Subject: Helicopter that stands up as a robot

Hello,

We mould and assemble battery toys, and need a new one for children of four and up: a helicopter that drives about, stands up by itself as a winged robot, then folds back, again and again. We plan 150,000 a year.

The robot should show a head, legs and wings, with its rocket pods still aiming forward. It should stand at least 125 mm to the top of its body, rotor not counted, and spread its wings at least 15 mm wider overall. Each change may take 6 seconds at most, and the robot should pause for 1.5 seconds. Switched off while standing, it must stay up.

As a helicopter it must fit a gift box 330 mm long, 290 mm wide and 120 mm high inside. With batteries it may weigh 450 g. On hard floors it should do at least 0.15 m/s and find its own way off walls and furniture. We want a tune, rotor noise and flashing lights.

It runs on three AA cells (LR6, up to 14.5 mm across, 49.2 to 50.5 mm long). The toy must meet EN 71-1 and EN 62115, and the cells must be out of a child's reach without a tool.

Children will hold the robot down while it runs, and fold it by hand; nothing may strip. They will also press near a wing tip or on the tail: allow 10 N at either place.

Our works cost should stay under 6.50 dollars without cells. Assembly is by hand, and we want one screw size on the line, the battery door excepted. Our toolroom has no unscrewing moulds. Small metal parts and finished electronics are bought in.

Regards,
Product manager, toys

The designer's answer:

## What has to rise, and how far

The head lies face down under the helicopter's roof, so the roof becomes the robot's hood. Its front edge is 101 mm ahead of its pivot and 22 mm above it, and the pivot is 38 mm above the floor. A swing of 45 degrees would already reach 125 mm, but the face would look steeply down. At 75 degrees it looks 15 degrees below level, and the top comes to 38 + 101 sin 75 + 22 cos 75 = 141 mm.

If cockpit and wings swung with the hood, the pods would aim at the ceiling and each wing would need a pivot of its own. Instead the hood's arms and the legs form a parallelogram with 53 mm links. It lifts the cockpit 48 mm and moves it 43 mm back, always level.

## One motor for everything

A second motor would let the child choose the form, but it adds a gear train and controls. The cost aim decides for one 130-size motor that drives and transforms together. The price is that the toy changes on its own timing only.

About 3.7 V reaches the motor, which then turns at some 6,330 rpm and gives 1 mN m. Travel takes 4 × 2.5 × 2.5 = 25:1. On 18 mm tyres that is 253 rpm, or 0.24 m/s before losses. The lift takes 4 × 24 × 3.6 × 3.67 = 1,267:1, so its cam turns once in 12 seconds.

Lifting needs 0.089 kg × 9.81 × 0.053 m = 0.046 N m for cockpit and wings, about 0.025 N m for the 50 g hood and 0.014 N m for the shoulders' springs; I allow 0.09 N m. The cam turns 120 degrees for the hood's 75, so it sees 0.09 × 75 / 120 = 0.056 N m. With a train efficiency of 0.3 that costs 0.056 / (1,267 × 0.3) = 0.15 mN m at the motor. The other 0.85 mN m can still push the toy with 0.85 × 25 × 0.6 / 9 = 1.4 N, as far as the tyres grip.

## Getting off the wall without sensors

Sensors and a steering motor would eat into the cost aim. The two drive wheels sit in a turret that is free on its upright drive shaft. When a wall holds the wheels, the axle's crown gear can't turn, so the shaft's pinion carries the whole turret round until the wheels can roll again. Each rear wheel has its own stub axle, so the rear wheels follow a turn without scrubbing.

## A lift that pauses, and stays up

A crank would reverse at once and show the robot for a moment only. A groove cam can pause. It raises the hood evenly over 120 degrees, rests for 30, lowers it over 150 and rests for 60. The stroke down starts so gently that the hood sinks only one degree in its first second. A gentle start also keeps the groove from wedging the pin near the cam's hub when a child holds the robot up.

A train of spur gears alone might let the robot sink when switched off. A single-start worm has a lead of 1.57 mm on a 6 mm pitch circle, a slope of 0.083, and holds while friction is above that.

## Where the clutch must sit

A clutch ahead of the cam would be useless in the pauses, because there the groove locks the hood directly. It sits between cam and hood: a sprung pawl in the left arm rests in a notch of the lever that carries the cam's pin. Its 0.5 mm wire spring presses with about 10 N. I expect it to slip near 0.2 N m, twice the lifting torque. The next stroke brings the notch back under the pawl.

## Wings that open and take a hand

Each shoulder slides on a hardened 4 mm cross shaft. A ramp on the hood's arm pushes it out 10 mm, and a spring of 0.9 to 1.9 N brings it back. A key on the shoulder, in a slot of the cockpit's side, keeps it level.

With 10 N near the tip, the shaft bends most at the frame: 10 × 119 = 1,190 N mm over 6.28 mm³ gives 190 MPa. The 2 mm neck under the nut that keeps the wing on is weaker: some 140 N at about 2 mm gives 280 N mm over 0.785 mm³, or 360 MPa. Hardened to class 8.8, bolt steel yields at 640 MPa and would stand both, but the model sets no class yet, and the neck's sharp corners and the nut's preload are still to be reckoned.

The tail halves close round a 3.4 × 10.6 mm tongue of the base. At the first screw hole, 10 N at the fin's rear end gives 945 N mm over 58 mm³, or 16 MPa; ABS yields near 40 MPa. A press on a tailplane's end also twists the tongue, which isn't worked out yet.

The rotor turns freely, so a blade may meet the tail boom as the hood rises. The boom has a sharp ridge and a 52 degree roof to turn it aside.

## Materials and tools for 150,000 a year

At this volume every plastic piece is injection moulded.

- **Shells** are ABS, mostly 1.7 mm thick with one degree of draft. It is tough, and takes cement and tapping screws. The canopy is clear ABS, the front lens polystyrene.
- **Gears, cam and hood arms** are acetal, which runs on steel with little wear. The worm's mould parts along its axis, as there are no unscrewing moulds.
- **The pawl** is PA6, the tyres TPE and the tail rotor polypropylene.
- **Shafts and pins** are cold-heading steel; those that turn run in moulded bores. Cross shaft, follower pin and rotor pin are hardened, as they take a child's force as cantilevers.
- **Battery contacts** are stamped and nickel plated.

Skids, pods, missiles, rotor bars and tailplanes each use one shape twice, which saves moulds.

## Cells, board and wires

The three cells lie across the base, between contact plates 54.5 mm apart. Springs press with 3.9 N on the shortest cell and 5.8 N on the longest, and ribs keep a reversed cell off the plus plates. The door has two tabs and a captive screw.

Motor with thermal cut-out, slide switch, 27 mm speaker and four lamps are bought in. The board carries fuse, polarity diode and sound chip. Supply, motor and speaker each have a plug of their own kind, so they can't be swapped. The upper lamps' wires cross the hood's pivot and lie under hooks in the arms. The chest lamp's pair has a bow of slack, because it needs more length when the hood is down.

## Building and opening it

The right gearbox half lies flat and takes pins, motor, shafts and turret; the left half closes it. The gearbox goes into the base cover, and the tail closes round its tongue. Arms, hood, legs, cockpit, shoulders, wings, tailplanes and tail rotor follow. The floor pan comes next, with the board, and its leads are plugged in as it is offered up; skids, cells and door finish the toy. Four screws open it again. The toy uses 33 screws of 2.3 × 8 mm; only the door's differs.

## Check against the brief

- **Box:** met. The helicopter is 295 mm long over rotor and tail, 260 mm wide, and 104 mm high over the tail rotor; the box has 330 × 290 × 120 mm.
- **Mass:** met, at a reckoned 370 g with cells, of 450 g allowed.
- **Robot's height:** met, 141 mm for the 125 mm asked.
- **Wing spread:** met, 20 mm wider overall against 15 mm.
- **Head, legs, pods forward:** met.
- **Changes within 6 s:** 4 s up and 5 s down by calculation; to be tested under load and on tired cells. The way down passes 6 s once the motor runs a sixth slower, at about 3.1 V, so tired cells call for a shorter stroke down on the cam.
- **Pause of 1.5 s:** 2 s within one degree by calculation; to be tested on fresh cells, which shorten it.
- **Again and again:** not shown; worm, cam and clutch need a life test, over a number of changes to be agreed with you.
- **Stays up when off:** to be tested, with greased gears.
- **Speed:** 0.24 m/s by calculation; to be tested.
- **Leaving walls:** to be tested.
- **Tune, noise, lights:** speaker and four lamps are provided; sound and flashing are to be tested with the programmed chip.
- **AA cells, tool-only door:** met. Cells of 14.5 mm lie 14.7 mm apart, the longest leaves its spring 4 mm, and the door is screwed.
- **EN 71-1, EN 62115:** to be tested.
- **Held or folded robot:** to be tested. The clutch depends on grease; dry, a held hood could overload the cam's teeth. Their strength must be set against the dry slip torque, and the pawl's 100 degree notch opened if they fall short.
- **10 N on wing and tail:** to be tested. Shaft and tongue have room in plain bending, but the base's 1.7 mm rear wall must carry the tongue's root, and the extended shoulder bears on its shaft and nut only about 7 mm apart, with some 140 N at each. Work out the tongue's twist, the shaft's neck, wall and slider before release, and rib or thicken whichever is too weak.
- **One screw size, no unscrewing moulds:** met.
- **Cost:** not costed; mouldings, bought parts and labour must still be priced against 6.50 dollars. One motor, mechanical steering, moulded bearings and shared shapes serve it.

Other trade-offs: the turret clears the floor by 1.8 mm, so carpet is out. The standing robot's rotor swings only 59 degrees between its meetings with the boom. The close spigots of gearbox and tail may bind on some mouldings, and need a check on the first shots.

design.py (build123d, millimetres) builds the pieces and their assembly, and ends with product, the parts list, where each made piece names the folder of its shop programs. Its other words: bodies: what moves as one, the first standing still; joins: how the copies of a body hold; joints: a tree, each at 0 in the pose drawn; holds_by: the pair that keeps a setting, or hand, or load; stops: copies that meet at the end of a range; loops: pins that close a linkage; couples: gears, screws, belts and cables; followers: pushed along until they touch; rolls: how it runs on the floor; springs: their two ends; cables: drawn only; order: each copy with the way it comes from, and how far; show: about six seconds of the product at work; along: threaded on before the wire is fixed; yearly: how many are made in a year; spec: the ratings, loads, sizes and flows of such a product; drives: what moves each axis. Part 1 of 4:

FILE: design.py
"""The hood is the rear link and the legs are the front link of a parallelogram that lifts the cockpit level.
Shells share one datum and are sized as they lie in the helicopter: x to the toy's left, y back from the
front of the base, z up from the floor. Gears, wheels, pins and rotors stand on their own axes."""
from functools import cache
from math import acos, atan2, cos, degrees, hypot, pi, radians, sin, tan

from build123d import *


CUT, KEEP = Mode.SUBTRACT, Mode.INTERSECT


def polar(centre, radius, angle):
    return centre[0] + radius * cos(radians(angle)), centre[1] + radius * sin(radians(angle))


def bearing(a, b):
    return degrees(atan2(b[1] - a[1], b[0] - a[0]))


def gap(a, b):
    return hypot(b[0] - a[0], b[1] - a[1])


def both(half):
    """A symmetric outline from its half at x >= 0."""
    return [*half, *[(-p[0], *p[1:]) for p in half[::-1] if p[0]]]


# Mouldings and their screws
WALL, DRAFT, PIN_DRAFT = 1.7, 1, 0.6
SCREW_D, SCREW_L = 2.3, 8
PILOT_D, CLEAR_D, BOSS_D, HEAD_ROOM_D, TOWER_D, SEAT = 1.84, 2.6, 4.6, 4.8, 7.2, 2
SPIGOT, LEAD_IN = 1, 0.25  # a spigot stands so deep in its seat; the chamfer at the mouth of a bore
THIN_D, PIN_D, THICK_D, CROSS_D = 2, 2.5, 3, 4  # steel shafts
# On the diameter: a knurled shaft in ABS and in acetal (the knurl stands 0.2 more), a pivot, a gear's bearing, a glued seat, a stretched tyre
TIGHT, GRIP, RUNNING, JOURNAL, GLUE, STRETCH = 0.02, 0.05, 0.2, 0.16, 0.06, 0.6

# The lifting parallelogram, as (y, z)
LINK, REST_ANGLE, SWING = 53, 4, 75
HOOD_AXIS, ANKLE = (100, 38), (56, 29)
SHOULDER_AXIS, HIP = polar(HOOD_AXIS, LINK, 180 - REST_ANGLE), polar(ANKLE, LINK, 180 - REST_ANGLE)
RAISED_SHOULDER = polar(HOOD_AXIS, LINK, 180 - REST_ANGLE - SWING)
RISE = (RAISED_SHOULDER[0] - SHOULDER_AXIS[0], RAISED_SHOULDER[1] - SHOULDER_AXIS[1])
SPREAD = 10  # each shoulder slides out so far

# Base
FLOOR, SEAM, DECK, REAR_DECK = 4, 12.5, 20.5, 23.3
FRONT, REAR, BASE_HALF, TROUGH_HALF = -2.5, 144.5, 31, 22.5
BASE = both([(22, FRONT), (26.5, 7), (BASE_HALF, 30), (BASE_HALF, 114), (19, REAR)])
BASE_STEPS = [(-5, 5), (-5, 23.5), (38, 23.5), (38.5, 27), (50, 27), (51, 34), (58, 34), (58.5, 40), (66, 40), (67, 45), (96, 45), (98, 49), (109, 49),
              (114, 46.7), (150, 46.7), (150, 5)]
TROUGH = both([(11.5, 4), (17, 1), (19.5, 1), (TROUGH_HALF, 8), (TROUGH_HALF, 115.5)])
FOOT_AT, FOOT_LOW, FOOT_TOP = (18.5, 108.5), 16, 18.2  # the rear base screws clamp the gearbox's two feet
BASE_SCREWS = [((side * x, y), z) for (x, y), z in (((21.5, 18), 12), (FOOT_AT, FOOT_LOW - SPIGOT)) for side in (1, -1)]  # with their joint's height
# The pan is located by its left rear socket, beside the axle's split bearings, and aligned by a slot at the left front; the right sockets stand clear
BASE_FLOAT, BASE_SCREW_FLOAT = 0.6, 0.3  # extra room across a socket, and across a base screw's hole and head room
BASE_PLAYS = [(0, BASE_FLOAT), (BASE_FLOAT, BASE_FLOAT), (0, 0), (BASE_FLOAT, BASE_FLOAT)]  # along x and y, at each base screw
LENS = both([(15.5, 6.5), (19.5, 9), (19.5, 13), (15.5, 15.5)])
LENS_Z, LENS_RIB_PITCH = 11, 4.4
REAR_AXLE_Y, WHEEL_X, WHEEL_R = 104, 34, 12.5
STUB_IN, STUB_OUT = 24, 41  # each rear wheel has an axle of its own, so that the toy turns without scrubbing
SKID_AT, SKID_HALF, SKID_R, STRUT_HALF, STRUT_Z = (35.5, 49, 7.5), 41, 2.7, 19, 18
CELL_PITCH, CELL_Z, CELL_L = 14.7, 12.75, 50.3  # IEC LR6 cells, 14.5 across at most and 49.2 to 50.5 long
CELL_YS, CELL_WAYS = [58.5 + k * CELL_PITCH for k in range(3)], (-1, 1, -1)  # and the side of each plus pole
CONTACT_T, CONTACT_X, CONTACT_HALF, CONTACT_LOW, CONTACT_TOP, TAG_W, TAG_TOP, BARB = 0.3, 27.25, 5, 5.5, 20.2, 3, 24, 0.3
CELL_SPRING = dict(wire=0.45, outer=4.6, active_coils=4, free_length=8, fitted_length=round(2 * CONTACT_X - CELL_L, 1))  # 3.9 N on the shortest cell, 5.8 N on the longest
EYELET_D, EYELET_HIGH = CELL_SPRING["outer"] - 2 * CELL_SPRING["wire"] + TIGHT, 0.65  # the plate's collar, crimped in the spring's end coil
GUARD = 0.6  # a rib stands so far before each plus plate, and keeps a reversed cell off it
BAY_HALF, BAY_FRONT, BAY_REAR, BAY_ROOF = CONTACT_X + CONTACT_T + 0.18, 51, 95.4, 20.3
DOOR_HALF, DOOR_FRONT, DOOR_REAR, DOOR_T, DOOR_SCREW_Y, DOOR_TAB_X, DOOR_SLIDE = 28.7, 49.3, 96.5, 1.4, 100.5, 17, 2.1
DOOR_SCREW_L, DOOR_NECK_D, DOOR_NECK_L, DOOR_HOLE_D = 10, 1.6, 5.6, 1.9  # the door's hole is smaller than the thread, and keeps the undone screw by its neck
SPEAKER_Y, SPEAKER_D = 126, 27
BOARD_Y, BOARD_Z, BOARD_SIZE, BOARD_SCREW_X = 124, 14, (41, 20, 1.2), 16.8
# Supply, motor, speaker and lamps each have a plug of their own kind: JST PH, JST ZH with three poles (the middle one empty), Molex PicoBlade and JST ZH
PH_2, ZH_3, PICOBLADE_2, ZH_2 = (2, 6), (3, 3.5), (1.25, 3.5), (1.5, 3.5)  # the distance between the two wired contacts, and their height
SOCKETS = {"supply": (-6, 7, PH_2), "motor": (3.2, 6.6, ZH_3), "speaker": (9.6, 6, PICOBLADE_2), "right blue": (-9.6, -6.6, ZH_2), "red": (-3.2, -6.6, ZH_2),
           "green": (3.2, -6.6, ZH_2), "left blue": (9.6, -6.6, ZH_2)}
PLUG_WAY = (4, 5)  # the window that lets a lamp's plug through
WIRE_D = 0.8  # 28 AWG, stranded
SWITCH_AT, SWITCH_SIZE, SWITCH_THROW, SWITCH_PITCH, KNOB = (-24.5, 40.2), (6.8, 12.8, 6.4), 2.2, 4.7, 3.9  # SS12D10

# Gearbox: module 0.5 throughout
MODULE, SHIFT, BACKLASH = 0.5, 0.35, 0.1
PINION_T, LAY_T, CROWN_T, WORM_WHEEL_T, STEP_T, IDLER_T, LAST_T, CAM_T = 8, 32, 20, 24, 10, 36, 12, 44
BOX_HALF, HUMP_HALF, BOX_WALL, BOX_FLOOR = 10, 8.4, 1.3, 21.9
LAY_Z, WORM_R, WORM_L, PINION_L = 25.5, 3, 8, 3.5
MOTOR_Y, MOTOR_Z = 113.5, LAY_Z + MODULE * (PINION_T + LAY_T) / 2
LAY_GEAR_Y, LAY_HUB, LAY_ENDS = 105.5, 2.5, (32.9, 112)  # the worm's end and the lay gear's hub take the thrust; the front pinion runs clear
WORM_WHEEL_AXIS, CAM_AXIS = (66, LAY_Z + WORM_R + MODULE * WORM_WHEEL_T / 2), (87.4, 43)
FIRST_SPAN, SECOND_SPAN, WHOLE_SPAN = MODULE * (STEP_T + IDLER_T) / 2, MODULE * (LAST_T + CAM_T) / 2, gap(WORM_WHEEL_AXIS, CAM_AXIS)
IDLER_AXIS = polar(WORM_WHEEL_AXIS, FIRST_SPAN,
                   bearing(WORM_WHEEL_AXIS, CAM_AXIS) - degrees(acos((FIRST_SPAN**2 + WHOLE_SPAN**2 - SECOND_SPAN**2) / (2 * FIRST_SPAN * WHOLE_SPAN))))
BOX_SCREWS = [(51, 33.3), (110.5, 47.7), (101, 19.1)]
GEAR_PIN_X, IDLER_X = (-8.4, 4), (-9.8, -5.5, 1.3)  # the ends of the worm wheel's pin; the tip, shoulder and head of the idler's
FOLLOWER_ARM, FOLLOWER_LEAD = 9, 16  # the pin's radius on the arm, and its angle from the cam's axis when raised
FOLLOWER_RAISED = bearing(HOOD_AXIS, CAM_AXIS) + FOLLOWER_LEAD
STROKE, CAM_X, CAM_PLATE, CAM_HIGH, CAM_WALL, CAM_R = 120, 2.8, 1.5, 5, 2.8, 19.3  # the cam turns so far to raise the robot
TOP_DWELL, EASE = 30, 90  # then so far with the robot at rest, and so far while the stroke down gathers speed
CAM_GEAR_W, CAM_HUB_D, CAM_SHAFT_X, CAM_GRIP = 4.9, 6.4, (-8.7, 9.8), 3  # the fixed shaft's right end is pressed in so far
CAM_FACES = {1: CAM_X + CAM_HIGH + 0.15, -1: CAM_X - CAM_GEAR_W - 0.15}  # of the boss in each half
TURRET_Y, TURRET_R, TURRET_LOW, TURRET_TOP, TURRET_SCREW_Y = 28.5, 17.7, 1.8, 18.8, 11.5
DRIVE_Z, DRIVE_RIM_D, DRIVE_X, DRIVE_W = 9, 15, 9.4, 4
CROWN_BACK, CROWN_HIGH, CROWN_RING, CROWN_FLOAT = 4, 2.35, (4.6, 5.8), 0.06  # its back lies so far from the pinion's axis
CROWN_HUB, WORM_WHEEL_HUB = 3.8, 2.2  # these hubs' ends take no thrust, and run clear with room for the gate's scar
NOSE_LOW, NOSE_TOP, NOSE_R = 19, 27.5, 7.5
NOSE_STUDS = [(TURRET_Y, NOSE_TOP, 13, 0.3), (TURRET_Y, NOSE_TOP, 4.4, 0.6), (33, 29.8, 2, 0.25)]  # y, z, diameter, height

# Arms that carry the hood, and the shoulder slides
ARM_IN, ARM_OUT, TRUNNION_D = 10.3, 13.3, 7
ARM = [(107.5, 33, 5), (100.5, 25.6, 3), (93, 26.4, 3), (84, 36.5, 6), (42, 37.2, 2), (33.2, 39.3, 1), (33.2, 48, 4), (39.5, 55.5, 4), (52, 55.5, 4), (85, 54, 6),
       (107.5, 45, 6)]
ARM_TIE, HOOD_SCREW_X, HOOD_SCREW_YS, HOOD_SEAT = (55, 50), 19.5, (64, 80), 54
CHANNEL_YS, CHANNEL_Z, CHANNEL_W, CHANNEL_X, HOOK_YS = (54, 88), 42.7, 2.2, (12, 13.9, 14.9), (58, 68, 78)  # for the lamps' wires: its floor, hooks and rim
# The clutch lies between cam and hood, so that it gives way in the dwells too: a sprung pawl in the left arm rests in a notch of the follower's lever.
# Lifting takes 0.09 N m there, and the pawl climbs out at 0.2 N m. The motor's next stroke brings the notch back under it.
LEVER_R, LEVER_OUT, SLEEVE_R, CUP_R, CUP_OUT = 12.6, 14.9, 5.2, 14.3, 16.7
NOTCH_R, NOTCH_ANGLE, PAWL_L, PAWL_W, PAWL_T = 11.2, 100, 7, 4, 4.4
CLUTCH_SPRING = dict(wire=0.5, outer=4, active_coils=8, free_length=14, fitted_length=8.5)
RAMP_R, RAMP_W, FINGER_ANGLE, FINGER_R, FINGER_X = 12, 3, 105, 1.3, 15.5
BAR = [(4, -4, 1), (4, 4, 1), (-4, 4, 1), (-4, -1.3), (-8.3, -1.3, 0.8), (-8.3, -6.5, 0.8), (-1.5, -6.5, 0.8), (-1.5, -4)]
BAR_SCREW, BAR_IN, BAR_OUT, BAR_WIRE, SHAFT_HALF = (-5.7, -3.9), 13.6, 33, (2.1, -8), 33.6
BAR_FLOOR, KEY_AT, KEY_SIZE, KEY_TIP = 3.2, (24.5, 43.3), (3, 6.4), 12.5
NUT_THREAD, NUT_PITCH, NUT_D, NUT_H = 2.5, 0.45, 5.5, 2.2  # DIN 546 slotted round nuts keep the wings on the cross shaft
RELIEF_D, RELIEF_L = 2, 0.5  # a neck behind each thread lets the nut reach its shoulder
SHOULDER_SPRING = dict(wire=0.3, outer=5, active_coils=8, free_length=24, fitted_length=round(SHAFT_HALF - NUT_H - BAR_IN - BAR_FLOOR - SPREAD, 1))

# Fuselage rows: y, half width, height of the upright side, then the cheek's and the roof's corners as x, z
FUSELAGE = [
    (-32, 12.3, 36, 10.5, 40.5, 5.5, 43.5),
    (-22, 18, 37, 14.5, 44.5, 8.3, 48.7),
    (-12, 22.8, 37.7, 18.7, 47.7, 9.8, 53.8),
    (-1, 26.3, 39.5, 22, 51, 10.5, 59.3),
    (12, 27, 46, 22.6, 58.6, 10.5, 66.3),
    (27, 27, 51, 23.2, 64.8, 9.5, 72.3),
    (44, 26.5, 47, 19.3, 64.5, 9, 75),
    (61, 24.8, 47, 17.5, 66, 9, 75.3),
    (78, 23, 48, 16.5, 66, 9.5, 74.5),
    (94, 21, 49, 16.5, 63.5, 11.5, 68.5),
]
BELT, BILL_Y, NOSE_Y, NOSE_SCREW_Y = 33, -44.5, -33.5, -27
HOOD_LINE = [(-6, 55), (12, 56), (22, 61), (35.8, 61), (36.4, 57.5), (46, 56), (49, 51), (89, 51), (93.9, 56), (93.2, 90), (-6, 90)]
HOOD_PLAN = both([(0, -0.9, 30), (10.1, 0.4, 1.6), (12.1, 10, 20), (19.2, 22.5, 30), (24.2, 31), (40, 33), (40, 100)])
COCKPIT_LINE = [(-40, BELT), (38.3, BELT), (38.1, 44.6), (35.6, 46.8), (35.3, 75), (-40, 75)]
FRAME_W, CANOPY_GAP = 2.4, 0.16
WINDOW = [(-25, 54), (-22.5, 46, 1), (-19, 39.2, 1.5), (-0.5, 39.2, 2), (5, 49, 4), (24, 55, 2), (27, 63, 1.5), (27, 72), (-10, 72)]
CHIN = both([(11.3, -27), (17.5, -21.5), (22.5, -11), (26, -2), (26.9, 9), (26.9, 42.5)])
CHIN_LOW = 24.2
CHIN_SCREW, FRAME_SCREW, FRAME_Z, CHEST_LED_Y, CHEST_WIRE_X = (14, -10), (22.2, 30.5), 38, -5, -6
ENGINE = [(42, 31.5, 67.4), (56, 31.7, 67.5), (70, 31.5, 67.2), (82, 30.4, 66), (93, 26.6, 63)]  # y, outer x, top z
ENGINE_SIDE = [(50.8, 51), (44.4, 67), (44.5, 69), (89.7, 69), (91, 52.9), (89.1, 51)]
HEAD_Z, NECK_SCREW_Y = 55, 29.5
HEAD = [(4, 2.6, 3.4), (6, 5.8, 6.4), (9.5, 7.7, 8.4), (14, 8.3, 9.3), (18.5, 8, 9.4), (23, 6.1, 9.1), (26.8, 3, 8)]  # y, half width, depth
ROTOR_Y, ROTOR_Z, ROTOR_R, ROTOR_TURN, HUB_FLATS, HUB_HIGH, HUB_PEG_R = 51, 83, 101, -22, 15, 3.6, 4.9
BLADE = [(6, -3.5), (ROTOR_R - 14.5, -4.2), (ROTOR_R, 5.5, 0.8), (ROTOR_R - 0.5, 7.2, 0.6), (53, 6.8), (49, 3.5), (6, 3.5)]

# Shoulders and wings
SHOULDER_IN, ROOT_X, WING_X, WING_LOW = 27.3, 35, 47.5, 27.5
ARMOUR = [(SHOULDER_IN, 1.5, 31), (SHOULDER_IN, 8.5, 46.5), (SHOULDER_IN, 23, 51), (SHOULDER_IN, 45, 51), (SHOULDER_IN, 45, 27.5), (SHOULDER_IN, 2.5, 27.5),
          (35, 7.5, 31), (34.6, 14.5, 45.5), (36.8, 20, 31), (36, 25, 44), (34.6, 42, 46), (36.8, 42, 28), (35, 8, 28), (31.5, 26, 50.4), (31.5, 44, 50.4)]
CREST = [(SHOULDER_IN, 15.6, 43), (SHOULDER_IN, 29, 58.8), (SHOULDER_IN, 37, 58.8), (SHOULDER_IN, 45, 51), (SHOULDER_IN, 44, 43), (28.6, 30, 58.3),
         (28.6, 36.5, 58.3), (34, 24, 47), (33.6, 42, 47), (31.5, 44, 50.4), (33, 23, 43.3), (33, 41, 43.3)]
ROOT = [(34.5, 25.7), (77.5, 25.7), (77.5, 38.5), (74, 42), (39.5, 42), (34.5, 37)]
WING = [(44, 35.3, 76.4, 36.3), (112, 43.7, 71.3, 34.1), (118, 44.7, 70.7, 33.9), (123.5, 46.7, 69.2, 33.7), (127.7, 50.3, 66, 33.3), (130, 55, 61.5, 32.7)]  # x, leading y, trailing y, top z
WING_SCREWS, TONGUE_Z = [(41.5, 61), (68, 58), (119, 58)], 29.4
WING_RIB, WING_RIB_YS = [(ROOT_X - 0.2, 27.55), (58, 27.77), (58, 33.65), (45.2, 34), (42.2, 39.85), (ROOT_X - 0.2, 39.92)], (53, 69)
POD_AT, POD_L, POD_LED_Y = (87, 35.4, 23), 24, 52
POD = both([(9.2, -6), (13.5, -1.8), (13.5, 4.4), (11.8, 6.4)])
PORTS = [(x * 5.6, 2) for x in (-1.5, -0.5, 0.5, 1.5)] + [(x * 5.6, -2.2) for x in (-1, 0, 1)]
MISSILES_AT, MISSILE_D, MISSILE_L = (108, 38, 18.7), 6.2, 35
MISSILE_TUBES = [polar((0, 0), 4, 90 + 120 * k) for k in range(3)]

# Tail
BOOM = [(0, 132, 46), (5, 132.3, 46.1), (0, 132, 48), (4.9, 132.3, 47.6), (0, 152, 56.4), (10.5, 150, 43), (10.3, 144, 35), (0, 143.8, 31), (7, 144, 31.3),
        (0, 233, 56), (5, 231, 49), (4.5, 230.5, 43.5), (0, 232, 41), (2.5, 231, 41.2), (0, 235, 49)]
BOOM_PANELS = [(49.5, 0.35), (53.2, 0.7)]  # the lower edge of each, and how high it lies on the roof
FIN = [(0, 174, 55), (0, 203, 86), (0, 234, 86), (0, 245, 52), (0, 234, 44), (0.7, 174.2, 55), (0.7, 203.1, 85.9), (0.7, 233.9, 85.9), (0.7, 244.9, 52),
       (0.7, 234, 44.1), (3.4, 188, 55), (2.2, 207, 85.5), (2.2, 231, 85.5), (3.4, 236, 52)]
TAIL_TONGUE, TAIL_TONGUE_HALF = (167, 36, 46.6), 1.7  # its rear end, underside and top
TAIL_SCREWS = [(150.5, 41.3), (162, 41.3), (186, 47)]  # the first two clamp the tongue
FIN_PINS = [(227, 79), (231, 61)]
TAIL_ROTOR_AXIS, TAIL_ROTOR_X, TAIL_ROTOR_R, TAIL_ROTOR_TURN = (211, 81), 6, 23, 52
TAILPLANE_AT, TAILPLANE_SPAN = (8, 208, 48.5), 51


def spot(axis, u, v, w):
    """The point at w along an axis and (u, v) across it."""
    return Vector({"x": (w, u, v), "y": (u, w, v), "z": (u, v, w)}[axis])


def rect(u0, u1, v0, v1, r=0):
    return [(u0, v0, r), (u1, v0, r), (u1, v1, r), (u0, v1, r)]


def moved(points, by):
    return [(p[0] + by[0], p[1] + by[1], *p[2:]) for p in points]


def corners(points):
    """Each corner of an outline (u, v, radius), with the unit ways to its two neighbours."""
    for k, p in enumerate(points):
        here = Vector(*p[:2])
        yield here, (Vector(*points[k - 1][:2]) - here).normalized(), (Vector(*points[(k + 1) % len(points)][:2]) - here).normalized(), p[2] if len(p) > 2 else 0


def inset(points, by):
    """The outline moved inward."""
    turn = 1 if sum(a[0] * b[1] - a[1] * b[0] for a, b in zip(points, [*points[1:], points[0]])) > 0 else -1
    out = []
    for here, back, on, r in corners(points):
        first, second = Vector(back.Y, -back.X) * turn, Vector(-on.Y, on.X) * turn
        p = here + (first + second) * (by / (1 + first.dot(second)))
        out.append((p.X, p.Y, r and max(r - (by if on.cross(back).Z * turn > 0 else -by), 0.2)))
    return out


def outline(points, axis, at):
    """A closed sketch of lines and corner arcs across an axis."""
    ends, edges = [], []
    for here, back, on, r in corners(points):
        half = radians(back.get_angle(on)) / 2
        a, b, c = (spot(axis, p.X, p.Y, at) for p in (here + back * (r / tan(half)), here + (back + on).normalized() * (r / sin(half) - r) if r else here,
                                                      here + on * (r / tan(half))))
        ends.append((a, c, [Edge.make_three_point_arc(a, b, c)] if r else []))
    for (_, leave, arc), (reach, _, _) in zip(ends, [*ends[1:], ends[0]]):
        edges += [*arc, Edge.make_line(leave, reach)]
    return Wire(edges)


def pad(points, axis, start, end, draft=DRAFT):
    """An outline extruded along an axis; it narrows by the draft from start to end."""
    if not draft:
        return Solid.extrude(Face(outline(points, axis, start)), spot(axis, 0, 0, end - start))
    return Solid.make_loft([outline(points, axis, start), outline(inset(points, abs(end - start) * tan(radians(draft))), axis, end)], ruled=True)


def across(points):
    """A side view run right through the fuselage."""
    return pad(points, "x", -40, 40, 0)


def peg(at, d, axis, start, end, draft=PIN_DRAFT):
    """A round boss or hole, d across at its start."""
    plane, length = Plane(spot(axis, *at, start), z_dir=spot(axis, 0, 0, end - start)), abs(end - start)
    return Solid.make_cone(d / 2, d / 2 - length * tan(radians(draft)), length, plane) if draft else Solid.make_cylinder(d / 2, length, plane)


def hole(at, d, axis, start, end):
    """A straight hole for a shaft or a screw."""
    return peg(at, d, axis, start, end, 0)


def bore(at, d, axis, mouth, floor):
    """A hole with a lead-in, for a shaft that is pressed or pushed in."""
    return turned([(0, mouth), (d / 2 + LEAD_IN, mouth), (d / 2, mouth + (LEAD_IN if floor > mouth else -LEAD_IN)), (d / 2, floor), (0, floor)], axis, at)


def pilot(at, axis, mouth, floor):
    """The hole in which a screw cuts its thread."""
    return peg(at, PILOT_D, axis, mouth, floor)


def turned(profile, axis="z", at=(0, 0)):
    """A profile (radius, place along the axis, corner radius) revolved."""
    flat = {"x": "z", "y": "z", "z": "y"}[axis]
    sketch = Face(outline([(p[1], p[0], *p[2:]) if axis == "x" else p for p in profile], flat, 0))
    return Solid.revolve(sketch, 360, Axis((0, 0, 0), spot(axis, 0, 0, 1))).moved(Location(spot(axis, *at, 0)))


def facets(points, wall=0, open_to=None):
    """The faceted body over some corners; with a wall, the room in it, which breaks through the face that looks toward open_to."""
    body = ConvexPolyhedron(points, mode=Mode.PRIVATE).solid()
    if not wall:
        return body
    box = body.bounding_box()
    room = Solid.make_box(*(size + 2 for size in box.size), Plane(box.min - Vector(1, 1, 1)))
    for face in body.faces():
        way = face.normal_at()
        if not open_to or way.dot(Vector(open_to)) < 0.999:
            room = room.split(Plane(face.center() - way * wall, z_dir=way), Keep.BOTTOM)
    return room


def even(rows, count):
    """Rows at even steps on a curve through the given ones, for a loft that doesn't bulge."""
    rates = [[(v - u) / (b[0] - a[0]) for u, v in zip(a, b)] for a, b in zip(rows, rows[1:])]
    slopes = [rates[0], *([2 * p * q / (p + q) if p * q > 0 else 0 for p, q in zip(a, b)] for a, b in zip(rates, rates[1:])), rates[-1]]
    for step in range(count):
        at = rows[0][0] + (rows[-1][0] - rows[0][0]) * step / (count - 1)
        k = sum(row[0] < at for row in rows[1:-1])
        h = rows[k + 1][0] - rows[k][0]
        t = (at - rows[k][0]) / h
        yield [(1 + 2 * t) * (1 - t) ** 2 * a + t * (1 - t) ** 2 * h * p + t * t * (3 - 2 * t) * b + t * t * (t - 1) * h * q
               for a, b, p, q in zip(rows[k], rows[k + 1], slopes[k], slopes[k + 1])]


def mirrored(points):
    return [(side * x, y, z) for x, y, z in points for side in (1, -1)]


def pair(*solids):
    """Features with their twins on the other side."""
    return [twin for solid in solids for twin in (solid, solid.mirror(Plane.YZ))]


def shifted(shape, x=0, y=0, z=0):
    return shape.moved(Location((x, y, z)))


def screw_boss(at, axis, root, top):
    """A boss from a wall to the joint face."""
    return peg(at, BOSS_D, axis, top, root, -PIN_DRAFT)


def screw_tower(at, axis, outside, top):
    """The hollow tower that takes a screw's head, from the outside of a shell to the joint face."""
    return peg(at, TOWER_D, axis, top, outside, -PIN_DRAFT)


def socket_tower(at, axis, outside, top, play=(0, 0)):
    """A tower whose rim stands round the end of the other shell's boss, and so locates it; with play one way its socket is a slot, with play both ways it is clear."""
    rim = top + (SPIGOT if top > outside else -SPIGOT)
    wide, long = (BOSS_D + GLUE + more for more in play)
    if wide == long:
        socket = peg(at, wide, axis, top, rim, -3)
    else:
        socket = pad(moved(rect(-wide / 2, wide / 2, -long / 2, long / 2, BOSS_D / 2 - 0.1), at), axis, top, rim, -3)
    return screw_tower(at, axis, outside, rim) - socket


def screw_way(at, axis, outside, top, play=0):
    """Head room and clearance hole in such a tower."""
    way = 1 if top > outside else -1
    return [peg(at, HEAD_ROOM_D + play, axis, top - way * SEAT, outside, -PIN_DRAFT), hole(at, CLEAR_D + play, axis, top - way * (SEAT + 1), top + way * 0.1)]


def dimples(body, spots, way, d=1.3):
    """Rivet marks, shallow enough to strip from the mould: where the body's skin is met on the way toward each spot."""
    hits = [min(body.find_intersection_points(Axis(Vector(at) - Vector(way) * 10, way)), key=lambda hit: (hit[0] - Vector(at)).length) for at in spots]
    return pair(*[Solid.make_cone(d / 2 - 0.25, d / 2 + 0.25, 0.36, Plane(at - out * 0.18, z_dir=out)) for at, out in hits])


def other_hand(piece):
    with BuildPart() as twin:
        add(piece.mirror(Plane.YZ))
    return twin.part


# ---------------------------------------------------------------- base

TAGS = [(1, CELL_YS[0]), (1, CELL_YS[1]), (1, CELL_YS[2]), (-1, CELL_YS[0]), (-1, CELL_YS[1]), (-1, CELL_YS[2])]
TAG_SLOT = both([(TAG_W / 2 - 0.02, CONTACT_T), (TAG_W / 2 - 0.02, -0.7), (0.6, -0.7), (0.4, 0.01)])  # with a rib that bites the tag
PILASTERS = [(14, 21, 30.5), (38, 41, 32), (45, 48, 32), (52, 55, 32), (74, 80, 32)]  # front y, rear y, outer x


def pilasters(end):
    return pair(*[pad(rect(x - 3.2 if y0 < 30 else BASE_HALF - 0.8, x, y0, y1), "z", SEAM, end, 2) for y0, y1, x in PILASTERS])


def axle_nose(way):
    """Half of the rear axle's bearing, on the seam."""
    return pad([(REAR_AXLE_Y - 3.2, SEAM), (REAR_AXLE_Y + 3.2, SEAM), (REAR_AXLE_Y + 3, SEAM + 3 * way, 2), (REAR_AXLE_Y - 3, SEAM + 3 * way, 2)], "x",
               BASE_HALF - 1, WHEEL_X - 0.4, 0)


def make_floor_pan():
    """Lower half of the base, with the turret's opening and the speaker's grille."""
    top, switch = FLOOR + WALL, moved(rect(-SWITCH_SIZE[0] / 2, SWITCH_SIZE[0] / 2, -SWITCH_SIZE[1] / 2, SWITCH_SIZE[1] / 2), SWITCH_AT)
    neck_end, slot = FLOOR + DOOR_NECK_L + 0.2, rect(-1.4, 1.4, DOOR_SCREW_Y - 1.4, DOOR_SCREW_Y + DOOR_SLIDE + 1.4, 1.3)
    with BuildPart() as pan:
        add([pad(BASE, "z", SEAM, FLOOR, 2), *pilasters(FLOOR + 0.5), *pair(axle_nose(-1))])
        add(pad(inset(BASE, WALL), "z", SEAM, top, 2), mode=CUT)
        # battery bay on its plinth, posts, speaker ring and switch pocket
        add([pad(rect(-BAY_HALF - 1.4, BAY_HALF + 1.4, BAY_FRONT - 1.5, BAY_REAR + 1.5), "z", top - 0.5, BAY_ROOF + 1.4, PIN_DRAFT),
             pad(rect(-30, 30, BAY_FRONT - 1.5, BAY_REAR + 1.5), "z", top - 0.5, SEAM, PIN_DRAFT),
             pad(both([(30, 47.7), (30, 100.2), (6.2, 100.2), (6.2, 108), (0, 108.1)]), "z", top - 0.5, 7),
             *[socket_tower(at, "z", top - 0.5, z, play) for (at, z), play in zip(BASE_SCREWS, BASE_PLAYS)],
             *pair(screw_boss((BOARD_SCREW_X, BOARD_Y), "z", top - 0.5, BOARD_Z),
                   pad(rect(13, 14.4, 0.6, 4), "z", top - 0.5, SEAM - 0.5),
                   pad(rect(STUB_IN + 0.2, BASE_HALF - 1, REAR_AXLE_Y - 1.9, REAR_AXLE_Y + 1.9), "z", SEAM, top - 0.5, -PIN_DRAFT)),
             pad(both([(2.9, BAY_REAR + 1), (2.9, DOOR_SCREW_Y + DOOR_SLIDE + 2.9, 2.6)]), "z", top, neck_end + 1.3),
             screw_boss((0, DOOR_SCREW_Y), "z", neck_end, FLOOR + DOOR_SCREW_L + 0.6),
             peg((0, SPEAKER_Y), SPEAKER_D + 2.8, "z", top - 0.5, 9),
             pad(inset(switch, -1.4), "z", top - 0.5, top + 3)])
        add([pad(rect(-BAY_HALF, BAY_HALF, BAY_FRONT, BAY_REAR), "z", FLOOR, BAY_ROOF, PIN_DRAFT),
             pad(both([(DOOR_HALF + 0.2, DOOR_FRONT - 0.2), (DOOR_HALF + 0.2, DOOR_REAR + 2.2), (4.4, DOOR_REAR + 2.2), (4.4, DOOR_SCREW_Y + 5.8)]), "z", FLOOR,
                 FLOOR + DOOR_T, 0),
             *pair(pad(rect(DOOR_TAB_X - 3.2, DOOR_TAB_X + 3.2, 46.5, BAY_FRONT + 0.5), "z", top, 7.2, 0),
                   pad(rect(DOOR_TAB_X - 3.2, DOOR_TAB_X + 3.2, DOOR_FRONT - 0.2, BAY_FRONT + 0.5), "z", FLOOR, top, 0)),
             peg((0, TURRET_Y), 2 * TURRET_R + 2, "z", FLOOR, top, 0),
             peg((0, SPEAKER_Y), SPEAKER_D + 0.2, "z", top, 9, -PIN_DRAFT),
             pad(inset(switch, -0.1), "z", top, top + 3, 0)], mode=CUT)
        add([pad(rect(-21, 21, y + CELL_PITCH / 2 - 0.7, y + CELL_PITCH / 2 + 0.7), "z", BAY_ROOF + 0.2, BAY_ROOF - 2.8) for y in CELL_YS[:2]])
        # an upright rib backs each contact where the bay's wall is drafted
        add([pad(rect(side * (CONTACT_X + CONTACT_T), side * (BAY_HALF + 0.5), y - 0.75, y + 0.75), "z", BAY_ROOF + 0.2, CELL_Z - 3.5, 0) for side, y in TAGS])
        for side, y in ((-1, CELL_YS[0] - CONTACT_HALF - 1.4), (1, CELL_YS[1] + CONTACT_HALF + 1.4), (-1, CELL_YS[2] + CONTACT_HALF + 1.4)):
            add(pad(rect(side * (CONTACT_X - GUARD - 0.08), side * (BAY_HALF + 0.5), y - 1.2, y + 1.2), "z", BAY_ROOF + 0.2, 8, PIN_DRAFT))
        add([pad(inset(LENS, -0.1), "y", FRONT - 1, FRONT + WALL + 0.6, 0),
             *pair(hole((REAR_AXLE_Y, SEAM), THIN_D + RUNNING, "x", STUB_IN, WHEEL_X)),
             *[way for at, z in BASE_SCREWS for way in screw_way(at, "z", FLOOR, z, BASE_SCREW_FLOAT)],
             *pair(pilot((BOARD_SCREW_X, BOARD_Y), "z", BOARD_Z, top + 0.3)),
             pad(slot, "z", FLOOR + DOOR_T, neck_end), pilot((0, DOOR_SCREW_Y), "z", neck_end, FLOOR + DOOR_SCREW_L + 0.6),
             *[hole(polar((0, SPEAKER_Y), r, 360 * k / count), 2, "z", FLOOR, top) for r, count in ((0, 1), (4.5, 6), (9, 10)) for k in range(count)],
             pad(inset(moved(rect(-KNOB / 2, KNOB / 2, -(KNOB + SWITCH_THROW) / 2, (KNOB + SWITCH_THROW) / 2), SWITCH_AT), -0.3), "z", FLOOR, top, 0),
             *[pad([(side * (CONTACT_X + x), y + v) for v, x in TAG_SLOT], "z", BAY_ROOF, BAY_ROOF + 2, 0) for side, y in TAGS]], mode=CUT)
    return pan.part


def make_battery_door():
    """Two tabs and one captive screw, so that a child can't reach the cells."""
    ledge = FLOOR + WALL + 0.05
    with BuildPart() as door:
        add(pad(both([(DOOR_HALF, DOOR_FRONT, 1), (DOOR_HALF, DOOR_REAR, 1), (4.2, DOOR_REAR), (4.2, DOOR_SCREW_Y + 3.4, 2)]), "z", FLOOR, FLOOR + DOOR_T, 0))
        tab = [(DOOR_FRONT, FLOOR + 1), (DOOR_FRONT + 2.5, FLOOR + 1), (DOOR_FRONT + 2.4, ledge + 1.2), (DOOR_FRONT - 1.8, ledge + 1.2),
               (DOOR_FRONT - 1.8, ledge + 0.3), (DOOR_FRONT - 1.4, ledge), (DOOR_FRONT, ledge)]
        add(pair(pad(tab, "x", DOOR_TAB_X - 3, DOOR_TAB_X + 3, 0)))
        add(hole((0, DOOR_SCREW_Y), DOOR_HOLE_D, "z", FLOOR, FLOOR + DOOR_T), mode=CUT)
    return door.part


@cache
def cover_body(wall):
    """The cover's outside, or with a wall the room under it."""
    shell = [(x * narrow, y, z) for z, by, narrow in ((SEAM, 0, 1), (40, 0.5, 1), (50, 0.7, 0.78)) for x, y, _ in inset(BASE, by)]
    body = facets(shell, wall, (0, 0, -1)) & pad(inset(BASE_STEPS, wall), "x", -40, 40, 0)
    rear_deck = REAR_DECK - (REAR_DECK - BOX_FLOOR) * wall / WALL
    trough = pad(inset(TROUGH, -wall), "z", DECK - wall, 52, -DRAFT) - across([(44 + wall, 10), (44.5 + wall, rear_deck), (130, rear_deck), (130, 10)])
    body -= [trough, pad(inset(rect(-11.8, 11.8, -9, 1.5), -wall), "z", 17.7 - wall, 30, -2)]
    if wall:  # the room stops where it would narrow to a slit
        body -= [across(rect(-9, 15.5 + wall, DECK - wall, 30)), *pair(pad(rect(20, 40, 60, 117 + wall), "z", 44.5 - wall, 52, -DRAFT))]
    return body


def cover_sockets():
    """What the left side core forms: the ankle pin's hole, two holes in the tongue, the skid's sockets and two sunk panels."""
    return [hole(ANKLE, PIN_D + RUNNING, "x", TROUGH_HALF - 1, 50), *[hole(at, BOSS_D + 0.15, "x", 0, 50) for at in TAIL_SCREWS[:2]],
            *[hole((SKID_AT[1] + y, STRUT_Z), 2.6, "x", BASE_HALF - 2.2, 50) for y in (-STRUT_HALF, STRUT_HALF)],
            *[pad(panel, "x", BASE_HALF - 2, 50, -2) - shifted(cover_body(0), x=-0.35)
              for panel in ([(69.5, 26), (93, 26), (93, 36), (90, 39), (69.5, 39)], rect(99, 110, 24, 37))]]


def cover_notches(grown):
    """What the core forms beyond the room: the lens's notch, the axle's bearing, the motor's doorway and the underside of the tongue."""
    end, low, _ = TAIL_TONGUE
    tongue = [(REAR - 0.1, SEAM - 1), (REAR + 0.3, low), (end + 1.5, low), (end + 1.5, SEAM - 1)]
    return [pad(inset(LENS, -0.1 - grown), "y", FRONT - 1, FRONT + WALL + 0.6, 0), hole((REAR_AXLE_Y, SEAM), THIN_D + RUNNING + 2 * grown, "x", -WHEEL_X, WHEEL_X),
            pad(rect(-14.3 - grown, 14.3 + grown, 115.9 if grown else 114, 119), "z", 17, 45.2 + grown), pad(inset(tongue, -grown), "x", -2.5, 2.5, 0)]


def hood_stop():
    """The rib on which the raised hood's rear wall comes to rest."""
    wall = [polar(HOOD_AXIS, gap(HOOD_AXIS, corner), bearing(HOOD_AXIS, corner) - SWING) for corner in HOOD_LINE[-3:-1]]
    return pad([(119, 46), *[(y, wall[0][1] + (y - wall[0][0]) * tan(radians(bearing(*wall))) - 0.04) for y in (119.2, 125)], (129, 46)], "x", 11, 14, 0) & pad(
        rect(11.4, 13.3, 118, 130), "z", 46, 53)


def make_base_cover():
    """Upper half of the base: stepped side armour round the trough in which the legs and arms lie."""
    end, low, top = TAIL_TONGUE
    half = TAIL_TONGUE_HALF + (TAIL_SCREWS[0][1] - SEAM) * tan(radians(PIN_DRAFT))
    with BuildPart() as cover:
        add([cover_body(0), *pilasters(DECK + 2), *pair(axle_nose(1))])
        # the robot's feet, vents and armour blocks on the deck, and the tongue that holds the tail
        add(pair(pad([(25, DECK - 0.5), (25.5, 21.8), (29, 22.4), (36, 22.4), (37, 22.7), (44.6, 22.7), (44.6, DECK - 0.5)], "x", 11.6, 18, 0),
                 *[pad(rect(12.3, 17.3, y, y + 1.2), "z", 22, z, 5) for y, z in ((27, 22.9), (37.6, 23.2), (40.4, 23.1))],
                 *[pad([(14.5, y + 0.8), (17.7, y), (21, y + 0.8), (21, y + 1.9), (17.7, y + 1.1), (14.5, y + 1.9)], "z", DECK - 0.3, DECK + 0.8, 5)
                   for y in (5, 7.4, 9.8, 12.2)],
                 pad([(38.6, 25), (39.5, 27), (47, 28.2), (50.6, 28.2), (50.6, 25)], "x", TROUGH_HALF + 0.3, 25, 0),
                 pad(rect(27.2, 29.4, 24, 36), "z", 23, 24), pad(rect(25.4, 29, 28.5, 32), "z", 23, 24.3, 5), peg((14.8, 31.5), 1.8, "z", 22, 22.8, 10),
                 pad([(8.4, 18.2), (17, 16.6), (21.4, 14.8), (21.4, 15.8), (17.2, 17.6), (8.4, 19.2)], "z", DECK - 0.3, DECK + 0.4, 5),
                 pad([(59.2, 39.5), (60, 41.5, 1), (65, 41.5), (66.4, 39.5)], "x", 23.6, 29, 0),
                 peg((9.5, 9), 1.8, "z", DECK - 0.3, DECK + 0.5, 10)))
        add([pad(rect(-6, 6, 4.8, 7), "z", DECK - 0.3, DECK + 0.7, 10), *[peg((x, 9), 1.4, "z", DECK - 0.3, DECK + 0.4, 10) for x in (-3, 0, 3)],
             pad(rect(-half, half, REAR - 1.4, end), "z", SEAM, top, PIN_DRAFT)
             & across([(REAR - 2, SEAM), (REAR - 0.1, SEAM), (REAR + 0.3, low), (end + 1, low), (end + 1, 50), (REAR - 2, 50)])])
        add(cover_body(WALL), mode=CUT)
        add([*[screw_boss(at, "z", (DECK if at[1] < 44 else REAR_DECK) - 1, z) for at, z in BASE_SCREWS],
             *pair(peg(FOOT_AT, 6.8, "z", FOOT_TOP, REAR_DECK - 1, -PIN_DRAFT), hood_stop())])
        # the gearbox rises through the deck with its trunnions; the lamps' plugs pass beside its motor
        add([pad(both([(NOSE_R + 0.4, TURRET_Y - NOSE_R - 0.4, NOSE_R), (NOSE_R + 0.4, 36.5), (HUMP_HALF + 0.3, 39.5), (HUMP_HALF + 0.3, 61.2),
                       (BOX_HALF + 0.3, 62.7), (BOX_HALF + 0.3, 95.8), (LEVER_OUT + 0.7, 95.8), (LEVER_OUT + 0.7, 104), (14.3, 104), (14.3, 116)]), "z", 17, 52, -PIN_DRAFT),
             *cover_notches(0)[:3],
             *[pilot(at, "z", z, z + SCREW_L - 0.8) for at, z in BASE_SCREWS],
             *pair(*cover_sockets()), *dimples(cover_body(0), [(20.4, FRONT, 18.2), (20.4, FRONT, 20.4)], (0, 1, 0)),
             *dimples(cover_body(0), [(25, 3.9, 15), (25, 4.6, 19.4)], (-1, 0, 0))], mode=CUT)
    return cover.part


def make_lens():
    """Ribbed light strip; its flange lies behind the front wall and its socket holds a 5 mm lamp."""
    with BuildPart() as lens:
        add([pad(LENS, "y", FRONT + WALL + 0.4, FRONT + 0.6, 0), pad(rect(-20.3, 20.3, 5.7, 15.9, 3), "y", FRONT + WALL + 0.4, 0.5, 0),
             peg((0, LENS_Z), 7.6, "y", 0.4, 6.8)])
        add([pad(rect(x - 0.6, x + 0.6, 7, 15), "y", FRONT + 0.8, FRONT, 10) for x in [LENS_RIB_PITCH * (k - 3.5) for k in range(8)]])
        add([peg((0, LENS_Z), 5 + GLUE + 0.12, "y", 6.8, -0.9), *pair(pad(rect(4.8, 15, 8, 14, 1), "y", 0.5, -0.6, 2))], mode=CUT)
    return lens.part


def make_skid():
    """One shape for both sides: x outward, y along the tube."""
    reach, rise = SKID_AT[0] - BASE_HALF + 0.04, STRUT_Z - SKID_AT[2]
    strut = [(-1.6, 0), (2.4, 0), (2, 5), (1.4, 5), (0.6, rise + 1.4, 5), (-reach, rise + 2.6), (-reach, rise - 2), (-2, rise - 2.6, 1.6), (-1.5, 5)]
    with BuildPart() as skid:
        add(turned([(0, -SKID_HALF), (SKID_R, -SKID_HALF, 2.4), (SKID_R, SKID_HALF, 2.4), (0, SKID_HALF)], "y"))
        for y in (-STRUT_HALF, STRUT_HALF):
            add([pad(strut, "y", y - 4, y + 4, 0) & pad([(y - 3.2, -1), (y + 3.2, -1), (y + 2.2, 5), (y + 2.2, 15), (y - 2.2, 15), (y - 2.2, 5)], "x", -reach, 3, 2),
                 hole((y, rise), 2.5, "x", -reach + 0.5, -reach - 1.5),
                 turned([(0, -3.2), (2.6, -3.2, 2.2), (2.6, 3.2, 2.2), (0, 3.2)], "y", (0, 1.4)).moved(Location((0, y / STRUT_HALF * (SKID_HALF - 2.2), 0)))])
        add(pad(rect(-SKID_HALF + 2, SKID_HALF - 2, -1.1, 1.1, 0.9), "x", -3, 1, 2), mode=CUT)
    return skid.part


def make_rear_wheel():
    """Domed idler with a narrow tread, hollow from inside."""
    r = WHEEL_R
    with BuildPart() as wheel:
        add(turned([(0, 10), (4.5, 10), (4.7, 10.5), (8.3, 10.5, 0.4), (r - 1.8, 6.6), (r - 1.7, 5.6), (r - 0.8, 5.4), (r - 0.7, 4.2), (r, 3.9, 0.4), (r, 1.9, 0.4),
                    (r - 0.7, 1.6), (r - 0.8, 0),
                    (r - 2.2, 0), (r - 3.1, 6), (7.5, 8.7), (2.5, 8.7), (2.3, 0), (0, 0)]))
        add(bore((0, 0), THIN_D - TIGHT, "z", 0, STUB_OUT - WHEEL_X), mode=CUT)
    return wheel.part


def contact_outline(cells):
    """The plate with a solder tag over each cell; the tag's barbs catch over the bay's roof."""
    catch = BAY_ROOF + 1.45
    tag = both([(TAG_W / 2, CONTACT_TOP, 0.2), (TAG_W / 2, catch), (TAG_W / 2 + BARB, catch), (TAG_W / 2 - 0.3, TAG_TOP, 0.5)])
    plate = rect(cells[0][0] - CONTACT_HALF, cells[-1][0] + CONTACT_HALF, CONTACT_LOW, CONTACT_TOP, 0.8)
    return [*plate[:3], *[corner for x, _ in cells[::-1] for corner in moved(tag, (x, 0))], plate[3]]


def contact_blank(cells):
    """A stamped battery contact, x along the bay's wall and z up; cells: (x, sprung) for each cell that it touches."""
    with BuildPart() as contact:
        add(pad(contact_outline(cells), "y", 0, CONTACT_T, 0))
        for x, sprung in cells:
            if sprung:
                add(hole((x, CELL_Z), EYELET_D, "y", 0, -EYELET_HIGH))
                add(hole((x, CELL_Z), EYELET_D - CONTACT_T, "y", CONTACT_T, -EYELET_HIGH), mode=CUT)
    return contact.part


PLUS_CELLS, MINUS_CELLS = [(0, False)], [(0, True)]
LEFT_BRIDGE_CELLS, RIGHT_BRIDGE_CELLS = [[(-CELL_PITCH / 2, first), (CELL_PITCH / 2, not first)] for first in (False, True)]


def make_plus_contact():
    return contact_blank(PLUS_CELLS)

def make_minus_contact():
    return contact_blank(MINUS_CELLS)


def make_left_bridge_contact():
    return contact_blank(LEFT_BRIDGE_CELLS)


def make_right_bridge_contact():
    return contact_blank(RIGHT_BRIDGE_CELLS)


def make_cell_spring():
    return coil(CELL_SPRING)


def make_board():
    """Sound and flasher board."""
    with BuildPart() as board:
        with BuildSketch():
            RectangleRounded(*BOARD_SIZE[:2], 1)
            with Locations((BOARD_SCREW_X, 0), (-BOARD_SCREW_X, 0)):
                Circle(CLEAR_D / 2, mode=CUT)
        extrude(amount=BOARD_SIZE[2])
    return board.part


# ---------------------------------------------------------------- bought parts


def tapping_screw(shank):
    with BuildPart() as screw:
        add(turned([*shank, (2.2, 0), (2.2, 1.1), (1.45, 1.9), (0, 1.9)]))
        add([pad(rect(-1.1, 1.1, -0.25, 0.25), "z", 1.9, 0.8, 0), pad(rect(-0.25, 0.25, -1.1, 1.1), "z", 1.9, 0.8, 0)], mode=CUT)
    return screw.part


def make_screw():
    return tapping_screw([(0, -SCREW_L), (0.25, -SCREW_L), (SCREW_D / 2, 1.84 - SCREW_L), (SCREW_D / 2, 0)])


def make_door_screw():
    return tapping_screw([(0, -DOOR_SCREW_L), (0.7, -DOOR_SCREW_L), (SCREW_D / 2, 0.6 - DOOR_SCREW_L), (SCREW_D / 2, -DOOR_NECK_L), (DOOR_NECK_D / 2, -DOOR_NECK_L),
                          (DOOR_NECK_D / 2, 0)])


def make_shoulder_nut():
    with BuildPart() as nut:
        add(turned([(NUT_THREAD / 2, 0), (NUT_D / 2, 0, 0.2), (NUT_D / 2, NUT_H, 0.2), (NUT_THREAD / 2, NUT_H)]))
        add(pad(rect(-NUT_D, NUT_D, -0.6, 0.6), "z", NUT_H, NUT_H - 0.9, 0), mode=CUT)
    return nut.part


def make_cell():
    with BuildPart() as cell:
        add(turned([(0, 0), (6.75, 0), (7.15, 0.5), (7.15, 48.6), (6.75, 49.1), (2.55, 49.1), (2.55, CELL_L), (0, CELL_L)]))
    return cell.part


def lamp(d, length):
    with BuildPart() as led:
        add([turned([(0, 0), (d / 2 + 0.4, 0), (d / 2 + 0.4, 1), (d / 2, 1), (d / 2, length, d / 2 - 0.15), (0, length)]),
             pad(rect(-1.5, 1.5, -0.25, 0.25), "z", 0, -4, 0)])
    return led.part


def make_front_lamp():
    return lamp(5, 8.6)


def make_small_lamp():
    return lamp(3, 5.16)


def make_motor():
    """130-size can with its two tags, shaft along +z from the front face."""
    with BuildPart() as motor:
        with BuildSketch():
            Circle(10)
            Rectangle(15, 20, mode=KEEP)
        extrude(amount=-25)
        add([hole((0, 0), 6, "z", 0, 1.6), hole((0, 0), 10, "z", -25, -27), pad(rect(-0.2, 0.2, -12.5, 12.5), "z", -24.5, -23, 0)])
        add(hole((0, 0), THIN_D + 0.05, "z", -26, 1.6), mode=CUT)
    return motor.part


def make_motor_shaft():
    with BuildPart() as shaft:
        add(hole((0, 0), THIN_D, "z", -25.9, 9.5))
    return shaft.part


def make_speaker():
    with BuildPart() as speaker:
        add(turned([(0, 1.2), (5, 0.8), (SPEAKER_D / 2 - 1.2, 0.4), (SPEAKER_D / 2 - 1.2, 0), (SPEAKER_D / 2, 0), (SPEAKER_D / 2, 2.2), (8, 3.2), (7.5, 5), (0, 5)]))
        add(pair(pad(rect(1.5, 3.5, 9.5, 11.5), "z", 2, 3.4, 0)))  # solder lugs
    return speaker.part


def make_switch():
    w, length, high = SWITCH_SIZE
    reach = (KNOB + SWITCH_THROW) / 2
    with BuildPart() as switch:
        add([pad(rect(-w / 2, w / 2, -length / 2, length / 2), "z", 0, high, 0),
             *[pad(rect(-0.6, 0.6, y - 0.4, y + 0.4), "z", high, high + 4.5, 0) for y in (-SWITCH_PITCH, 0, SWITCH_PITCH)]])
        add([pad(rect(-KNOB / 2 - 0.05, KNOB / 2 + 0.05, -reach, reach), "z", 0, 0.5, 0), pad(rect(-2.65, 2.65, -reach - 2, reach + 2), "z", 0.5, 2.6, 0)], mode=CUT)
    return switch.part


def make_switch_knob():
    with BuildPart() as knob:
        add([pad(rect(-KNOB / 2, KNOB / 2, -KNOB / 2, KNOB / 2), "z", -4, 0.6, 0), pad(rect(-2.6, 2.6, -KNOB / 2 - 2, KNOB / 2 + 2), "z", 0.55, 2.55, 0)])
    return knob.part


# ---------------------------------------------------------------- gearbox and turret


def spur(teeth, start, end, backlash=BACKLASH):
    """Involute teeth along z, the first on +x. Pinions are shifted out and their wheels in."""
    shift = SHIFT if teeth <= LAST_T else 0 if teeth == WORM_WHEEL_T else -SHIFT
    pitch, angle = MODULE * teeth / 2, radians(20)
    base, root, tip = pitch * cos(angle), pitch - MODULE * (1.25 - shift), pitch + MODULE * (shift + (0.8 if shift > 0 else 1))
    involute = lambda a: tan(a) - a
    half = lambda r: degrees((pi * MODULE / 2 + 2 * shift * MODULE * tan(angle) - backlash / 2) / (2 * pitch) + involute(angle) - involute(acos(min(base / r, 1))))
    low, edges = max(base, root), []
    for k in range(teeth):
        at = lambda r, side, step=0: Vector(*polar((0, 0), r, 360 * (k + step) / teeth + side * half(r)), start)
        edges += [Edge.make_three_point_arc(at(low, side), at((low + tip) / 2, side), at(tip, side)) for side in (-1, 1)]
        edges += [Edge.make_line(at(tip, -1), at(tip, 1)), Edge.make_line(at(root, 1), at(root, -1, 1))]
        if root < base:
            edges += [Edge.make_line(at(root, side), at(low, side)) for side in (-1, 1)]
    return Solid.extrude(Face(Wire(edges)), (0, 0, end - start))


def meshed(centre, teeth, turn, mate, mate_teeth):
    """How far a gear is turned when it meshes with one that is turned by turn."""
    way = bearing(centre, mate)
    return way + 180 + 180 / mate_teeth - (turn - way) * teeth / mate_teeth


WORM_WHEEL_TURN = 270
IDLER_TURN = meshed(WORM_WHEEL_AXIS, STEP_T, WORM_WHEEL_TURN, IDLER_AXIS, IDLER_T)
CAM_GEAR_TURN = meshed(IDLER_AXIS, LAST_T, IDLER_TURN, CAM_AXIS, CAM_T)


def face_teeth(count, ring, root, tip, wide, land):
    """Radial teeth that stand on a face, from z = root to z = tip."""
    tooth = pad([(-wide / 2, root), (wide / 2, root), (land / 2, tip), (-land / 2, tip)], "x", *ring, 0)
    return [tooth.rotate(Axis.Z, 360 * k / count) for k in range(count)]


def make_pinion():
    with BuildPart() as pinion:
        add(spur(PINION_T, 0, PINION_L))
        add(hole((0, 0), THIN_D - TIGHT, "z", 0, PINION_L), mode=CUT)
    return pinion.part


def make_lay_gear():
    with BuildPart() as gear:
        add([spur(LAY_T, 0, 2.2), peg((0, 0), 4.6, "z", 0.5, -LAY_HUB), peg((0, 0), 4.6, "z", 2, 2.8)])
        add(bore((0, 0), THIN_D - GRIP, "z", -LAY_HUB, 3), mode=CUT)
    return gear.part


def make_crown_gear():
    with BuildPart() as crown:
        add([peg((0, 0), 2 * CROWN_RING[1] + 0.1, "z", 0, 1.25, 0), peg((0, 0), 4, "z", 1, CROWN_HUB)])
        add(face_teeth(CROWN_T, CROWN_RING, 1.2, CROWN_HIGH, 0.92, 0.16))
        add(bore((0, 0), THIN_D - GRIP, "z", 0, 5), mode=CUT)
    return crown.part


def worm_bore():
    return hole((0, 0), PIN_D - GRIP, "z", -WORM_L / 2, 20) + bore((0, 0), PIN_D - GRIP, "z", WORM_L / 2, 0) + hole((0, 0), PIN_D - GRIP + 2 * LEAD_IN, "z", WORM_L / 2, 20)


def make_worm():
    """Single start, right hand; its lead angle of 4.8 degrees holds the robot up when the motor stops."""
    lead, root, tip, end = pi * MODULE, WORM_R - 1.2 * MODULE, WORM_R + MODULE, WORM_L / 2
    half = lambda r: lead / 4 + BACKLASH / 2 + (r - WORM_R) * tan(radians(20))
    section = Face(outline([(root, -half(root)), (tip + 0.1, -half(tip + 0.1)), (tip + 0.1, half(tip + 0.1)), (root, half(root))], "y", 0))
    groove = Solid.sweep(section, Wire([Edge.make_helix(lead, lead, WORM_R)]), is_frenet=True)
    with BuildPart() as worm:
        add(turned([(0, -end), (root - 0.1, -end), (tip, 1.2 - end), (tip, end - 1.2), (root - 0.1, end), (0, end)]).rotate(Axis.Z, 45))
        for k in range(-3, 3):
            add(shifted(groove, z=k * lead), mode=CUT)
        add(worm_bore(), mode=CUT)
    return worm.part


def make_worm_wheel():
    with BuildPart() as wheel:
        add([spur(WORM_WHEEL_T, -1.2, 1.2, 3 * BACKLASH), spur(STEP_T, -5.4, -1.2), peg((0, 0), 4.4, "z", 1, WORM_WHEEL_HUB)])
        add(hole((0, 0), THIN_D + JOURNAL, "z", -6, 3), mode=CUT)
    return wheel.part


def make_idler_gear():
    """Runs between its pin's boss and head."""
    _, shoulder, head = IDLER_X
    with BuildPart() as idler:
        add([spur(IDLER_T, -5, -2.6), spur(LAST_T, -2.6, head - 0.1), peg((0, 0), 5.6, "z", -4.8, shoulder + 0.1)])
        add(bore((0, 0), THICK_D + JOURNAL / 2, "z", shoulder + 0.1, head), mode=CUT)
    return idler.part


def follower_spot(turn):
    """Where the follower's pin lies on the cam, from the end of the stroke up: a dwell, the stroke down, a dwell and the even stroke up.
    The stroke down starts gently, so that the groove can't wedge the pin near the hub when a child holds the robot up."""
    eased = lambda run: min(run, EASE) ** 3 / (3 * EASE**2) + max(run - EASE, 0)
    down = eased(max(turn - TOP_DWELL, 0)) / eased(180 - TOP_DWELL) if turn <= 180 else min(360 - turn, STROKE) / STROKE
    pin = polar(HOOD_AXIS, FOLLOWER_ARM, FOLLOWER_RAISED + SWING * down)
    return polar((0, 0), gap(CAM_AXIS, pin), bearing(CAM_AXIS, pin) - turn)


def cam_track(out, start, end, draft=PIN_DRAFT):
    """The follower's path moved outward, and extruded."""
    spots = lambda first, last, count: [Vector(*follower_spot(first + (last - first) * k / (count - 1))) for k in range(count)]
    spirals = [Edge.make_spline(spots(*span, 25)) for span in ((TOP_DWELL, 180), (360 - STROKE, 360))]
    dwells = [Edge.make_three_point_arc(*spots(*span, 3)) for span in ((0, TOP_DWELL), (180, 360 - STROKE))]
    sections = [Wire([Edge.make_spline([edge @ (k / 24) + Vector(0, 0, z) for k in range(25)])
                      for edge in Wire([*spirals, *dwells]).offset_2d(out - (z - start) * tan(radians(draft))).edges()]) for z in (start, end)]
    return Solid.make_loft(sections, ruled=True)


def make_lift_cam():
    """Groove cam and last gear in one, running on a fixed shaft."""
    rim = MODULE * CAM_T / 2
    with BuildPart() as cam:
        add([cam_track(THICK_D / 2 + CAM_WALL, 0, CAM_HIGH) & peg((0, 0), 2 * CAM_R, "z", 0, CAM_HIGH), peg((0, 0), 2 * rim + 1.2, "z", 0, CAM_PLATE, 0)])
        add(cam_track(THICK_D / 2 + 0.02, CAM_PLATE, CAM_HIGH, -PIN_DRAFT), mode=CUT)
        add(cam_track(-THICK_D / 2 - RUNNING, CAM_PLATE, CAM_HIGH))
        add(cam_track(-THICK_D / 2 - RUNNING - CAM_WALL, CAM_PLATE, CAM_HIGH, -PIN_DRAFT) - peg((0, 0), 8.4, "z", 0, 6), mode=CUT)
        add(spur(CAM_T, -CAM_GEAR_W, 0).rotate(Axis.Z, CAM_GEAR_TURN))
        add([turned([(CAM_HUB_D / 2, -CAM_GEAR_W), (CAM_HUB_D / 2 + 0.1, 0), (rim - 2.4, 0), (rim - 2.3, -CAM_GEAR_W)]),
             bore((0, 0), THICK_D + JOURNAL / 2, "z", -CAM_GEAR_W, CAM_HIGH)], mode=CUT)
    return cam.part


def coil(spring):
    with BuildPart() as tube:
        with BuildSketch():
            Circle(spring["outer"] / 2)
            Circle(spring["outer"] / 2 - spring["wire"], mode=CUT)
        extrude(amount=spring["fitted_length"])
    return tube.part


def make_clutch_spring():
    return coil(CLUTCH_SPRING)


def make_shoulder_spring():
    return coil(SHOULDER_SPRING)
